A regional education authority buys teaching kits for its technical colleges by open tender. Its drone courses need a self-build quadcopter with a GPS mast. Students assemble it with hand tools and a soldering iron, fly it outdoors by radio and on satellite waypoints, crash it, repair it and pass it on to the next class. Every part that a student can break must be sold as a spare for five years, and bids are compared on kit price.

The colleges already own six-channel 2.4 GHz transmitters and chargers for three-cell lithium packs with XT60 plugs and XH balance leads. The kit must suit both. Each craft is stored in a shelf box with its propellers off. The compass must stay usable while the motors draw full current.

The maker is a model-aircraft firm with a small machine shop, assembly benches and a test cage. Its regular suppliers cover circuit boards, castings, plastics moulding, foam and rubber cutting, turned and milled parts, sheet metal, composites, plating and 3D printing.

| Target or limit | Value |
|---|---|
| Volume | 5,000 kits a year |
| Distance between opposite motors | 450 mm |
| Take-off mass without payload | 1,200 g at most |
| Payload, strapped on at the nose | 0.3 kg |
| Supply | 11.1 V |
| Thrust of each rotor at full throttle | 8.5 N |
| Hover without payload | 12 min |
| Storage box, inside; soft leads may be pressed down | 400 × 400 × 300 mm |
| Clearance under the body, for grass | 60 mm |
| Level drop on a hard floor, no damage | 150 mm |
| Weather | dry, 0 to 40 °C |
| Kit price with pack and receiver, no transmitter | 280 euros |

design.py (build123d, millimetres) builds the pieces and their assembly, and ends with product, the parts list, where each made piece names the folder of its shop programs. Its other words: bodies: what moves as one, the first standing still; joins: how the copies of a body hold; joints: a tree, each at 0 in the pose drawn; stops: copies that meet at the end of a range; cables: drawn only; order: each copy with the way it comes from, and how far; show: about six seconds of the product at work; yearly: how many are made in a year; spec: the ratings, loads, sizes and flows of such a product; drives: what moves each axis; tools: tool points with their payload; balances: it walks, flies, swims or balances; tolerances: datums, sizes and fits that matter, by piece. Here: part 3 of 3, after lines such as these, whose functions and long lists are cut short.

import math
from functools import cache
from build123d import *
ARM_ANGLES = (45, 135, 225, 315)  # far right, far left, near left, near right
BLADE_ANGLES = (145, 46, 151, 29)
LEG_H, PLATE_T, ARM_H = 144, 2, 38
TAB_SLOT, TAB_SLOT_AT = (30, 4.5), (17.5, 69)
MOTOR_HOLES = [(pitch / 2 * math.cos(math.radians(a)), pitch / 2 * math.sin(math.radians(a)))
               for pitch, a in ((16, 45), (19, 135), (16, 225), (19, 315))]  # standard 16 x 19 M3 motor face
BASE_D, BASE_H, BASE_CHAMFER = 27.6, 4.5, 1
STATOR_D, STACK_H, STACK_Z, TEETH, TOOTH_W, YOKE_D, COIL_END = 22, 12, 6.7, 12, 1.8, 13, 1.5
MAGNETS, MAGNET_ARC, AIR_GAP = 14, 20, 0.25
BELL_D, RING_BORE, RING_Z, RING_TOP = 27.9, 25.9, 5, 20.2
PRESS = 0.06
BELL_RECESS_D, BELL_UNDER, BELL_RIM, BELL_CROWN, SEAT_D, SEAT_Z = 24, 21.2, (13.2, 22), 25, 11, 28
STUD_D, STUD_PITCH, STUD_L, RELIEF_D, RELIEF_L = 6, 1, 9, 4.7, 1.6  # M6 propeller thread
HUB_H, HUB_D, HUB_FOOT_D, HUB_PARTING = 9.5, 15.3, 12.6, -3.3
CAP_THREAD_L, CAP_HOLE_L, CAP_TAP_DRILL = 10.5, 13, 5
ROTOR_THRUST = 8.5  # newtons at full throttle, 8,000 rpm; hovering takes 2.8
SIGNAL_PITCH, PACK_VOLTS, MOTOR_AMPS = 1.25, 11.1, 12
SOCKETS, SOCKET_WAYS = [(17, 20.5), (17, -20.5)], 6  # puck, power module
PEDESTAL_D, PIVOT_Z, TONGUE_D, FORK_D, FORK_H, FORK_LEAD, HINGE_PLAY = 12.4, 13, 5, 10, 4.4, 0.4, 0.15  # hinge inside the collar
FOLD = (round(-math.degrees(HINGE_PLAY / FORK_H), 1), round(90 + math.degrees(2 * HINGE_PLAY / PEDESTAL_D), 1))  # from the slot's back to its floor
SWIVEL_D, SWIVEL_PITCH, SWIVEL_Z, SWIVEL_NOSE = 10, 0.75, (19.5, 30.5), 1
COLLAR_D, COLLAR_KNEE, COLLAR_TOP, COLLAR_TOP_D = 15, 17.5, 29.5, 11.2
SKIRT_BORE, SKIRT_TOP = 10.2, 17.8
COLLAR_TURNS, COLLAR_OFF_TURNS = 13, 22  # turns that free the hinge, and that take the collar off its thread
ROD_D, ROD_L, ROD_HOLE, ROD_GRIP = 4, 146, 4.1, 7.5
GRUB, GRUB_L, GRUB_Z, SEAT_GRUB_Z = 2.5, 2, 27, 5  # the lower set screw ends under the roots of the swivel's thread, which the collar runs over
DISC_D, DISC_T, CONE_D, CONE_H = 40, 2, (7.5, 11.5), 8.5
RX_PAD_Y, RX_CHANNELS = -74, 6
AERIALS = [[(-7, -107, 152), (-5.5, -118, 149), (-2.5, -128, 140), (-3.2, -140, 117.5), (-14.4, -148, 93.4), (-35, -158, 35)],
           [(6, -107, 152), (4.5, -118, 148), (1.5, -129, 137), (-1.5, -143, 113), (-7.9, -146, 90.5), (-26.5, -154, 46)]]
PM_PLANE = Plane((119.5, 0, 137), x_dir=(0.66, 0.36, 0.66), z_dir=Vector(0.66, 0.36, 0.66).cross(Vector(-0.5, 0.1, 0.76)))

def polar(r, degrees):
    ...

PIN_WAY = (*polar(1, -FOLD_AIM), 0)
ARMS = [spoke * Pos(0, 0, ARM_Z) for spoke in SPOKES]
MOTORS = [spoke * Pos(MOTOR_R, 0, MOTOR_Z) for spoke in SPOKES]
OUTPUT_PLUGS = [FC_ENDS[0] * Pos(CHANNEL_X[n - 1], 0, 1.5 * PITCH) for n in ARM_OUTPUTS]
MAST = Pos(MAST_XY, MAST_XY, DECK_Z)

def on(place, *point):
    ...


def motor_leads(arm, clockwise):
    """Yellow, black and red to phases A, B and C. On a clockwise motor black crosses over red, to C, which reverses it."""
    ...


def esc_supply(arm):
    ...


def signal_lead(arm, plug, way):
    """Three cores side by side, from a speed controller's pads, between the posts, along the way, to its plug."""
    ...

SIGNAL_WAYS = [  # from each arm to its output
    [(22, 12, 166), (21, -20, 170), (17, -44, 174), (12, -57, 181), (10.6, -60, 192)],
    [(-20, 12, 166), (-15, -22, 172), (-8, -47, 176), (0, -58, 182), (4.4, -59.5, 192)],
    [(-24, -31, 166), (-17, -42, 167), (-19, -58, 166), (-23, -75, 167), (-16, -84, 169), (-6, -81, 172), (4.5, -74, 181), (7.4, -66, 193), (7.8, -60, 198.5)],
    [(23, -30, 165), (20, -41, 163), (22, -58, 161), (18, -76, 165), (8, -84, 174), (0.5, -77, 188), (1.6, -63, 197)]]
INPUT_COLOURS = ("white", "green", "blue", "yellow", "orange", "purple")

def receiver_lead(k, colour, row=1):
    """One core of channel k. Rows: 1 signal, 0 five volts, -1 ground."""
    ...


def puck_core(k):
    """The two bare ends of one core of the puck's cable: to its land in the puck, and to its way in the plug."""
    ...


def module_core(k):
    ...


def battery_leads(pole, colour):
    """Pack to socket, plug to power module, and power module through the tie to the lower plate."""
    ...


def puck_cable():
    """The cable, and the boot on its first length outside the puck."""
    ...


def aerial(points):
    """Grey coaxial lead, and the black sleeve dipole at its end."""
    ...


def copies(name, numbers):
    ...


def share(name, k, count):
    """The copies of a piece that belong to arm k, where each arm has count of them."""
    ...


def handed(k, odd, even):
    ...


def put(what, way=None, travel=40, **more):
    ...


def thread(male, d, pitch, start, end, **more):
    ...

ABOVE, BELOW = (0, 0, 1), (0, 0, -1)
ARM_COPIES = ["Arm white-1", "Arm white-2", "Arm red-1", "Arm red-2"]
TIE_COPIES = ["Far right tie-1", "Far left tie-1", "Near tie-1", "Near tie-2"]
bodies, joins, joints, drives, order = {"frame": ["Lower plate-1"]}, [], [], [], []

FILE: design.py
for k, (arm_copy, tie_copy) in enumerate(zip(ARM_COPIES, TIE_COPIES)):
    n, outward = k + 1, (*polar(1, ARM_ANGLES[k]), 0)
    inward = tuple(-v for v in outward)
    bell_copy, propeller_copy, nut_copy = handed(k, "Bell top RH", "Bell top LH"), handed(k, "Propeller CCW", "Propeller CW"), handed(k, "Cap nut RH", "Cap nut LH")
    base_copy, shaft_copy, ring_copy, board_copy = f"Motor base-{n}", f"Motor shaft-{n}", f"Flux ring-{n}", f"ESC board-{n}"
    inners, outers, bushes, magnets = share("Bearing inner ring", k, 2), share("Bearing outer ring", k, 2), share("Leg bush", k, 2), share("Magnet", k, MAGNETS)
    upper_inserts, lower_inserts = share("Insert", k, 4), share("Insert", k + 8, 2)
    fets, leads, plugs = share("High-side FET", k, 3) + share("Low-side FET", k, 3), share("Phase lead", k, 3), share("Bullet plug", k, 3)
    bodies[f"rotor {n}"] = [bell_copy, shaft_copy, ring_copy, f"Spring washer-{n}", f"Shim-{n}", f"E-clip-{n}", propeller_copy, nut_copy, *inners, *magnets]
    joints.append({"name": f"rotor {n}", "type": "hinge", "on": "frame", "moves": f"rotor {n}", "at": list(MOTORS[k].position), "axis": [0, 0, -1 if k % 2 else 1]})
    drives.append({"joint": f"rotor {n}", "by": [f"Stator core-{n}", magnets[0]], "rated": 0.12, "peak": 0.15, "speed": 61200, "brake": False})  # 0.0104 N m/A at 12 A and 15 A, less 0.5 A idle; 10,200 rpm unloaded
    joins += [[copy, arm_copy, "press"] for copy in upper_inserts + lower_inserts]  # the 3.9 knurl is melted into the 3.5 hole with a hot tip
    joins += [[copy, f"Leg-{n}", "press"] for copy in bushes] + [[f"Leg-{n}", "Lower plate-1", "press"]]
    joins += [[copy, base_copy, "press"] for copy in outers]  # a light press, backed by retaining compound
    joins += [[f"Stator core-{n}", base_copy, "glue"], [f"Lead boot-{n}", base_copy, "glue"], [shaft_copy, bell_copy, "press"],
              [ring_copy, bell_copy, "press"],  # backed by retaining compound
              [f"E-clip-{n}", shaft_copy, "snap"], [propeller_copy, nut_copy, "overmould"], *[[copy, ring_copy, "glue"] for copy in magnets]]
    joins += [[copy, board_copy, "solder"] for copy in (*fets, *leads, f"ESC capacitor-{n}")]
    joins += [[plug, lead, "press"] for plug, lead in zip(plugs, leads)]  # sprung contacts, plugged by hand
    joins += [[f"Gap pad-{n}", copy, "glue"] for copy in (*fets, f"Heat spreader-{n}")]
    joins += [[f"ESC sleeve-{n}", board_copy, "press"]]  # slid on loose and shrunk by heat
    joins += [[tie_copy, arm_copy, "tie"], [tie_copy, f"ESC sleeve-{n}", "tie"]]
    order += [
        {"group": f"bell {n}", "steps": [put(bell_copy), put(shaft_copy, BELOW), put(ring_copy, BELOW), put(magnets, BELOW), put(f"Spring washer-{n}", BELOW)]},  # balanced with putty once the magnets have set
        {"group": f"motor {n}", "steps": [
            put(base_copy), put([outers[1], inners[1]], ABOVE), put(f"Lead boot-{n}", inward, 20), put([f"Stator core-{n}", f"Stator windings-{n}"], ABOVE),
            put(f"@bell {n}", ABOVE),  # the shaft slides through the inner ring, so the spring washer is free to preload it
            put([outers[0], inners[0]], BELOW),  # by a ram on its outer ring, with the base held by its rim: no force crosses the balls
            put(f"Shim-{n}", BELOW), put(f"E-clip-{n}", (*polar(-1, BLADE_ANGLES[k]), 0), 20)]},
        {"group": f"arm {n}", "steps": [put(arm_copy), put(upper_inserts, ABOVE, 10), put(lower_inserts, BELOW, 10), put(f"@motor {n}", ABOVE), put(share("Motor screw", k, 4), BELOW, 60)]},
        {"group": f"speed controller {n}", "steps": [
            put(board_copy), put(fets, ABOVE), put(f"ESC capacitor-{n}", BELOW), put(leads, BELOW), put(f"Gap pad-{n}", ABOVE), put(f"Heat spreader-{n}", ABOVE), put(f"ESC sleeve-{n}", inward, 70)]},
        {"group": f"leg {n}", "steps": [put(f"Leg-{n}"), put(bushes, BELOW, 10)]},
        {"group": f"propeller {n}", "steps": [put(nut_copy), put(propeller_copy, BELOW)]}]  # moulded round its nut

FC_SCREW_COPIES, PUCK_SCREW_COPIES = copies("Case screw", range(1, 5)), copies("Case screw", range(5, 8))
SERVO_PLUGS = copies("Servo plug", range(1, 5 + 2 * RX_CHANNELS))
OUTPUTS, INPUTS, RX_OUTPUTS = SERVO_PLUGS[:4], SERVO_PLUGS[4:4 + RX_CHANNELS], SERVO_PLUGS[4 + RX_CHANNELS:]
CELLS = copies("Battery cell", (1, 2, 3))
FC_PARTS = ["Servo header-1", "Servo header-2", "Aux header-1", "Lead socket-1", "Lead socket-2", "Telemetry socket-1", "I2C socket-1"]
bodies["mast"] = ["Mast swivel-1", "Mast rod-1", "Mast seat-1", "Set screw-1", "Set screw-2", "Puck pad-1", "Puck bottom-1", "Puck top-1", "GPS board-1", "Patch aerial-1", *PUCK_SCREW_COPIES]
bodies["collar"] = ["Mast collar-1"]
joints += [
    {"name": "mast fold", "type": "hinge", "on": "frame", "moves": "mast", "at": list(on(MAST, 0, 0, PIVOT_Z)), "axis": list(-Vector(PIN_WAY)), "range": list(FOLD),
     "after": {"mast collar": 360 * COLLAR_TURNS}, "holds_by": ["Mast collar-1", "Mast foot-1"]},
    {"name": "mast collar", "type": "screw", "on": "mast", "moves": "collar", "at": list(on(MAST, 0, 0, SKIRT_TOP)), "axis": [0, 0, 1], "pitch": SWIVEL_PITCH, "range": [0, 360 * COLLAR_OFF_TURNS],
     "comes_out": True}]
joins += [[copy, "Controller board-1", "solder"] for copy in FC_PARTS]
# Plugs go in by hand and hold by their sprung contacts
joins += [[copy, header, "press"] for plugs, header in ((OUTPUTS, "Servo header-1"), (INPUTS, "Servo header-2"), (RX_OUTPUTS, "Receiver board-1")) for copy in plugs]
joins += [[f"Lead plug-{n}", f"Lead socket-{n}", "press"] for n in (1, 2)] + [["Module plug-1", "Module socket-1", "press"], ["XT60 plug-1", "XT60 socket-1", "press"]]
joins += [["Module socket-1", "Power board-1", "solder"], ["Feed tie-1", "Lower plate-1", "tie"], ["Module sleeve-1", "Power board-1", "press"]]  # the sleeve is shrunk on by heat
joins += [[copy, below, "glue"] for copy, below in zip(CELLS, ["Battery tub-1", *CELLS])] + [["Balance port-1", "Battery lid-1", "glue"]]  # inside the pack as sold
# Pads are self-adhesive, and the battery's strap closes by hook and loop
joins += [["Barometer foam-1", "Controller lid-1", "glue"],
          ["Controller pad-1", "Top plate-1", "glue"], ["Controller pad-1", "Controller tray-1", "glue"], ["Controller tie-1", "Controller lid-1", "tie"], ["Controller tie-1", "Top plate-1", "tie"],
          ["Receiver pad-1", "Lower plate-1", "glue"], ["Receiver pad-1", "Receiver case-1", "glue"], ["Receiver tie-1", "Receiver case-1", "tie"], ["Receiver tie-1", "Lower plate-1", "tie"],
          ["Battery pad-1", "Lower plate-1", "glue"], ["Battery pad-2", "Lower plate-1", "glue"],
          ["Battery strap-1", "Lower plate-1", "tie"], ["Battery strap-1", "Battery tub-1", "tie"],
          ["Hinge pin-1", "Mast foot-1", "press"], ["Puck pad-1", "Mast seat-1", "glue"], ["Puck pad-1", "Puck bottom-1", "glue"], ["Patch aerial-1", "GPS board-1", "solder"]]
order += [
    {"group": "lid", "steps": [put("Controller lid-1"), put("Barometer foam-1", BELOW)]},
    {"group": "controller", "steps": [put("Controller board-1"), put(FC_PARTS, ABOVE), put("Controller tray-1", BELOW), put("@lid", ABOVE), put(FC_SCREW_COPIES, BELOW)]},
    {"group": "puck", "steps": [put("GPS board-1"), put("Patch aerial-1", ABOVE), put("Puck bottom-1", BELOW), put("Puck top-1", ABOVE), put(PUCK_SCREW_COPIES, BELOW)]},
    {"group": "mast", "steps": [put("Mast foot-1"), put("Mast swivel-1", ABOVE), put("Hinge pin-1", -Vector(PIN_WAY), 15), put("Mast rod-1", ABOVE), put("Set screw-1", -Vector(PIN_WAY), 10), put("Mast collar-1", ABOVE, ROD_L + 20)]},
    {"group": "power module", "steps": [put("Power board-1"), put("Module socket-1", PM_PLANE.z_dir, 20), put("Module sleeve-1", PM_PLANE.y_dir, 30), put("Module plug-1", -PM_PLANE.y_dir, 15)]},
    {"group": "battery", "steps": [put("Battery tub-1"), *[put(copy, ABOVE) for copy in CELLS], put("Battery lid-1", ABOVE), put("Balance port-1", (0, 1, 0), 10)]},
    put("Lower plate-1"), put(["Battery pad-1", "Battery pad-2"], BELOW),
    *[step for k in range(4) for step in (put(f"@leg {k + 1}", BELOW, 20), put(f"@arm {k + 1}", ABOVE, 60), put(share("Leg screw", k, 2), BELOW, 20))],
    *[step for k in range(4) for step in (put(f"@speed controller {k + 1}", BELOW, 15), put(TIE_COPIES[k], in_place="tied"), put(share("Bullet plug", k, 3), (*polar(1, ARM_ANGLES[k]), 0), 16))],
    put("@power module", (1, 0, 0)), put("Feed tie-1", in_place="tied"),
    put("Receiver pad-1", ABOVE), put(["Receiver case-1", "Receiver board-1"], ABOVE), put("Receiver tie-1", in_place="tied"), *[put(plug, (0, 1, 0), 15) for plug in RX_OUTPUTS],
    put("Top plate-1", ABOVE), put(copies("Top screw", range(1, 13)), ABOVE, 15), put("@mast", ABOVE), put(copies("Foot screw", range(1, 5)), ABOVE, 15),
    put("Controller pad-1", ABOVE), put("@controller", ABOVE), put("Controller tie-1", in_place="tied"),
    *[put(plug, (0, -1, 0), 15) for plug in OUTPUTS], *[put(plug, (0, 1, 0), 15) for plug in INPUTS],
    put("Mast seat-1", ABOVE), put("Set screw-2", (0, 1, 0), 10), put("Puck pad-1", ABOVE), put("@puck", ABOVE), put(["Lead plug-1", "Lead plug-2"], ABOVE, 15),
    put("@battery", BELOW, 50), put("Battery strap-1", in_place="threaded"), put("XT60 socket-1", BELOW), put("XT60 plug-1", ABOVE, 10),
    *[put(f"@propeller {n}", ABOVE, 20) for n in (1, 2, 3, 4)]]

STATOR, BEARING = "frameless outrunner motor set 2212, 920 rpm/V, 15 A: wound 12-tooth stator and 14 magnets", "BEARING 684"
RECEIVER_UNIT, PACK_UNIT = "radio receiver 2.4 GHz, 6 channels, 5 V", "lithium polymer battery pack 3S, 11.1 V, 5000 mAh, 30 C, hard case"
STUD = ((0, 0, SEAT_Z + RELIEF_L), (0, 0, SEAT_Z + STUD_L))
NUT = ((0, 0, -HUB_H), (0, 0, CAP_THREAD_L - HUB_H))
RING_GRIP_Z = (STACK_Z + STACK_H + RING_TOP) / 2
ALUMINIUM, NYLON = "aluminium 6061-T6", "PA6-GF30"


def made(folder, material, finish, **more):
    return {"folder": folder, "material": material, "finish": finish, **more}


def bought(name, material, finish, grams, **more):
    return {"bought": name, "material": material, "finish": finish, "grams": grams, **more}


def tie(size, finish, grams):
    return bought(f"cable tie {size}, nylon, 180 N", "pa66", finish, grams, flexible=True)


product = {
    "name": "450 mm X quadcopter with GPS mast",
    "yearly": 5000,
    "pieces": {
        "Lower plate": made("lower_plate", "FR4", "#1b1b1d plastic"),
        "Top plate": made("top_plate", "FR4", "#1b1b1d plastic"),
        "Arm white": made("arm", NYLON, "#eeeeea plastic"),  # PA6 with 30% glass
        "Arm red": made("arm", NYLON, "#9a2a20 plastic"),
        "Leg": made("leg", "PA6", "#16171b plastic"),  # unfilled; carries 3 N standing; yields at 65 N under its toe, about a level drop of 23 cm, or at 23 N inward
        "Leg bush": bought("flanged compression limiter M2.5, 4 x 4.5, flange 6.5", "brass", "brass", 0.4),
        "Insert": {"bought": "INSERT M2.5x4"},
        # Top, motor and set screws go in with medium thread locker. The leg screws, which students undo most, have a dry nylon patch instead
        "Top screw": {"bought": "ISO4762 M2.5x6", "finish": "zinc steel"},
        "Foot screw": {"bought": "ISO4762 M2.5x8", "finish": "zinc steel"},
        "Leg screw": {"bought": "ISO4762 M2.5x12"},
        "Motor base": made("motor_base", ALUMINIUM, "aluminium", threads=[thread(False, 3, 0.5, (x, y, 0), (x, y, BASE_H)) for x, y in MOTOR_HOLES]),
        "Motor screw": {"bought": "ISO4762 M3x8"},
        "Stator core": bought(STATOR, "silicon steel", "dark green paint", 13),
        "Stator windings": bought(STATOR, "copper", "copper", 7),
        "Magnet": bought(STATOR, "neodymium", "nickel", 0.6),
        "Lead boot": bought("heat-shrink tubing 6 mm", "polyolefin", "black rubber", 0.1),
        "Bearing outer ring": {"bought": BEARING},
        "Bearing inner ring": {"bought": BEARING},
        "Motor shaft": made("motor_shaft", "stainless steel 420", "stainless steel"),
        "Shim": bought("shim ring 4 x 5.5 x 0.5, brass", "brass", "brass", 0.05),
        "Spring washer": bought("curved spring washer 4.1 x 6 x 0.1, 0.8 high, 2.5 N at 0.5", "spring steel", "steel", 0.01, flexible=True),
        "E-clip": {"bought": "DIN6799 3.2"},
        # Each stud and nut is of the hand that the propeller's drag tightens.
        "Bell top RH": made("bell_top_rh", ALUMINIUM, "aluminium", threads=[thread(True, STUD_D, STUD_PITCH, *STUD)]),
        "Bell top LH": made("bell_top_lh", ALUMINIUM, "aluminium", threads=[thread(True, STUD_D, STUD_PITCH, *STUD, left=True)]),
        "Flux ring": made("flux_ring", "free-cutting steel 11SMnPb30", "#85878b paint"),
        "Propeller CCW": made("propeller_ccw", NYLON, "#f4f1e6 plastic"),
        "Propeller CW": made("propeller_cw", NYLON, "#f4f1e6 plastic"),
        "Cap nut RH": made("cap_nut_rh", ALUMINIUM, "aluminium", threads=[thread(False, STUD_D, STUD_PITCH, *NUT)]),
        "Cap nut LH": made("cap_nut_lh", ALUMINIUM, "black anodised", threads=[thread(False, STUD_D, STUD_PITCH, *NUT, left=True)]),
        "ESC board": made("esc_board", "FR4", "green plastic"),
        "High-side FET": bought("P-channel MOSFET Si7141DP, 20 V 60 A, 5 x 6", "epoxy", "black plastic", 0.1),
        "Low-side FET": bought("N-channel MOSFET Si7336ADP, 30 V 30 A, 5 x 6", "epoxy", "black plastic", 0.1),

        "Gap pad": bought("thermal pad 0.5 mm, self-adhesive", "silicone", "light blue rubber", 0.4),
        "Heat spreader": made("heat_spreader", "aluminium 5052-H32", "aluminium"),
        "ESC capacitor": bought("electrolytic capacitor 220 uF 16 V, low ESR, 6.3 x 11", "aluminium", "black plastic", 0.6),
        "ESC sleeve": bought("heat-shrink tubing 20 mm", "polyolefin", "#d8362c plastic", 1.4, flexible=True),
        "Phase lead": bought("silicone lead 16 AWG with sleeved 3.5 mm bullet socket, 40 A", "copper", "#23288f rubber", 1.1),
        "Bullet plug": bought("sleeved 3.5 mm bullet plug, 40 A", "brass", "black rubber", 0.8),
        "Near tie": tie("3.6 x 150", "natural white nylon", 0.5),
        "Far right tie": tie("3.6 x 150", "natural white nylon", 0.6),
        "Far left tie": tie("3.6 x 150", "natural white nylon", 0.6),
        "Controller pad": made("controller_pad", "foam", "black foam"),
        "Controller tray": made("controller_tray", "ABS", "#232427 plastic"),
        "Controller lid": made("controller_lid", "ABS", "#232427 plastic"),
        "Controller board": made("controller_board", "FR4", "#4b2a7b plastic"),
        "Case screw": {"bought": "TAPPING 2.2x6.5"},
        "Servo header": bought("pin header 3x8, 2.54 mm pitch, angled", "brass", "black plastic", 2),
        "Aux header": bought("pin header 3x12, 2.54 mm pitch, straight", "brass", "black plastic", 2.2),
        "Barometer foam": bought("open-cell foam block 9 x 9 x 12, self-adhesive", "foam", "black foam", 0.02),
        "Servo plug": bought("servo plug, 3 ways, 2.54 mm pitch", "pa66", "black plastic", 0.4),
        "Lead socket": bought("through-hole board socket, 6 ways, 1.25 mm pitch, keyed", "pa66", "#e9e4d2 plastic", 0.2),
        "Telemetry socket": bought("through-hole board socket, 5 ways, 1.25 mm pitch, keyed", "pa66", "#e9e4d2 plastic", 0.17),
        "I2C socket": bought("through-hole board socket, 4 ways, 1.25 mm pitch, keyed", "pa66", "#e9e4d2 plastic", 0.15),
        "Lead plug": bought("crimp plug, 6 ways, 1.25 mm pitch, keyed", "pa66", "white plastic", 0.15),
        "Controller tie": tie("3.6 x 200", "black nylon", 0.95),
        "Mast foot": made("mast_foot", ALUMINIUM, "black anodised"),
        "Hinge pin": {"bought": "ISO2338 2x8"},
        "Mast swivel": made("mast_swivel", ALUMINIUM, "black anodised", threads=[
            thread(True, SWIVEL_D, SWIVEL_PITCH, (0, 0, SWIVEL_Z[0]), (0, 0, SWIVEL_Z[1])), thread(False, GRUB, 0.45, (0, -SWIVEL_D / 2, GRUB_Z), (0, -ROD_D / 2, GRUB_Z))]),
        "Mast collar": made("mast_collar", ALUMINIUM, "black anodised", threads=[thread(False, SWIVEL_D, SWIVEL_PITCH, (0, 0, SKIRT_TOP), (0, 0, COLLAR_TOP))]),
        "Mast rod": bought("pultruded carbon fibre rod 4 x 146", "carbon fibre", "#141518 plastic", 2.8),
        "Mast seat": made("mast_seat", ALUMINIUM, "black anodised", threads=[thread(False, GRUB, 0.45, (0, CONE_D[1] / 2, SEAT_GRUB_Z), (0, ROD_D / 2, SEAT_GRUB_Z))]),
        "Set screw": {"bought": "ISO4026 M2.5x2"},
        "Puck pad": made("puck_pad", "foam", "black foam"),
        "Puck bottom": made("puck_bottom", "ABS", "#1c1d21 plastic"),
        "Puck top": made("puck_top", "ABS", "#1c1d21 plastic"),
        "GPS board": made("gps_board", "FR4", "green plastic"),
        "Patch aerial": bought("ceramic GNSS patch aerial 25 x 25 x 4", "ceramic", "#c9a98a plastic", 9),
        "Receiver pad": made("receiver_pad", "foam", "black foam"),
        "Receiver case": bought(RECEIVER_UNIT, "ABS", "#18191b plastic", 5),
        "Receiver board": bought(RECEIVER_UNIT, "FR4", "green plastic", 7),
        "Receiver tie": tie("3.6 x 150", "natural white nylon", 0.7),
        "Battery pad": made("battery_pad", "foam", "black foam"),
        "Battery tub": bought(PACK_UNIT, "ABS", "#2b2d31 plastic", 16),
        "Battery lid": bought(PACK_UNIT, "ABS", "#2b2d31 plastic", 19),
        "Battery cell": bought(PACK_UNIT, "lithium polymer", "aluminium", 116),
        "Balance port": bought(PACK_UNIT, "pa66", "white plastic", 0.4),
        "Battery strap": bought("hook-and-loop strap 20 x 230", "fabric", "black fabric", 4),
        # The XT60 pair and the power module hang on their soldered 12 AWG leads, which are among the cables
        "XT60 socket": bought("XT60 socket, 60 A", "pa66", "#d9b81c plastic", 3.5),
        "XT60 plug": bought("XT60 plug, 60 A", "pa66", "#d9b81c plastic", 3.2),
        "Power board": made("power_board", "FR4", "#1b1b1d plastic"),
        "Module socket": bought("surface-mount socket JST SM06B-GHS-TB, 6 ways, side entry", "pa66", "#e9e4d2 plastic", 0.2),
        "Module plug": bought("latching crimp plug JST GHR-06V-S, 6 ways", "pa66", "white plastic", 0.12),
        "Module sleeve": bought("clear heat-shrink tubing 25 mm", "polyolefin", "clear", 0.5, flexible=True),
        "Feed tie": tie("3.6 x 100", "black nylon", 0.3),
    },
    "tolerances": {  # the flux ring stays tight on its short spigot, in the cold too
        "Flux ring": {"features": [{"at": [RING_BORE / 2, 0, RING_GRIP_Z], "size": "H7"}]},
        **{f"Bell top {hand}": {"features": [{"at": [(RING_BORE + PRESS) / 2, 0, RING_GRIP_Z], "size": "h7"}]} for hand in ("RH", "LH")}},
    "bodies": bodies,
    "joins": joins,
    "joints": joints,
    "stops": [{"joint": "mast fold", "at": at, "between": ["Mast swivel-1", "Mast foot-1"]} for at in FOLD],
    "drives": drives,
    "tools": [{"on": "Lower plate-1", "at": [0, TAB_SLOT_AT[1], LEG_H], "payload_kg": 0.3}],  # what the slotted tab may carry; an estimate
    "balances": True,
    # Rails:
    #   11.1 V, 12 A hovering, 48 A at full throttle and 60 A peak: battery, XT60, 12 AWG leads, power module, lower plate.
    #     The XT60 is the only isolator. This rail still needs an 80 A fuse at the XT60. The controller watches
    #     the pack's voltage and holds its current to 30 A after a short burst, and each speed controller cuts off at low voltage. The pack is charged through its XT60 and balanced by its XH port.
    #   5 V, 0.5 A of the 2 A that the power module's step-down converter gives at 5.3 V: by its six-core lead, a diode and a 0.75 A self-resetting fuse
    #     to the controller, and on to puck and receiver. USB feeds the same fuse by a diode of its own, so setting up needs no pack and the motors stay dead.
    #     Each speed controller makes its own 5 V, which reaches only the outputs' middle pins.
    #   3.3 V, 0.15 A: one regulator on the controller board for its sensors, and one in the puck.
    # Motors 1 to 4: each has a speed controller (12 A running, 15 A peak, 30 A transistors), fed by two 16 AWG leads from its pair of pads on the lower plate,
    #   commanded by a three-core lead, and joined to the windings by three leads with bullet plugs. Rotors 1, 2, 3 and 4, counted round the frame,
    #   are on timer outputs 1, 3, 2 and 4; rotors 2 and 4 have two leads crossed and turn clockwise.
    # Sensors: gyro, accelerometer and barometer on the controller board; satellite receiver and compass (through a level shifter) by the puck's
    #   six-core cable; pack voltage and current by the power module's lead.
    # Receiver: signal cores to inputs 1 to 6, which the pulse encoder watches for loss of signal; 5 V and ground come by the first lead.
    #   The radio arms and stops the motors; there is no brake, encoder, stop button or propeller guard.
    "cables": [
        *[lead for k, arm_place in enumerate(ARMS) for lead in (*motor_leads(arm_place, clockwise=k % 2), *esc_supply(arm_place))],
        *[core for route in zip(ARMS, OUTPUT_PLUGS, SIGNAL_WAYS) for core in signal_lead(*route)],
        *[receiver_lead(k, colour) for k, colour in enumerate(INPUT_COLOURS)], receiver_lead(0, "red", 0), receiver_lead(0, "black", -1),
        *battery_leads("+", "red rubber"), *battery_leads("-", "black rubber"),
        *[lead for points in AERIALS for lead in aerial(points)],
        *puck_cable(),
        *[lead for k in range(SOCKET_WAYS) for lead in (*puck_core(k), module_core(k))]],
    "order": order,
    "show": [{"move": {f"rotor {n}": angle for n in (1, 2, 3, 4)}, "seconds": seconds, "steady": True} for angle, seconds in ((360, 1.5), (1440, 1.5), (4320, 3))],
    "spec": {"grams": 1200,
             "volts": PACK_VOLTS,
             "loads": [{"on": f"Motor base-{n}", "newtons": ROTOR_THRUST, "way": [0, 0, 1]} for n in (1, 2, 3, 4)]},
}
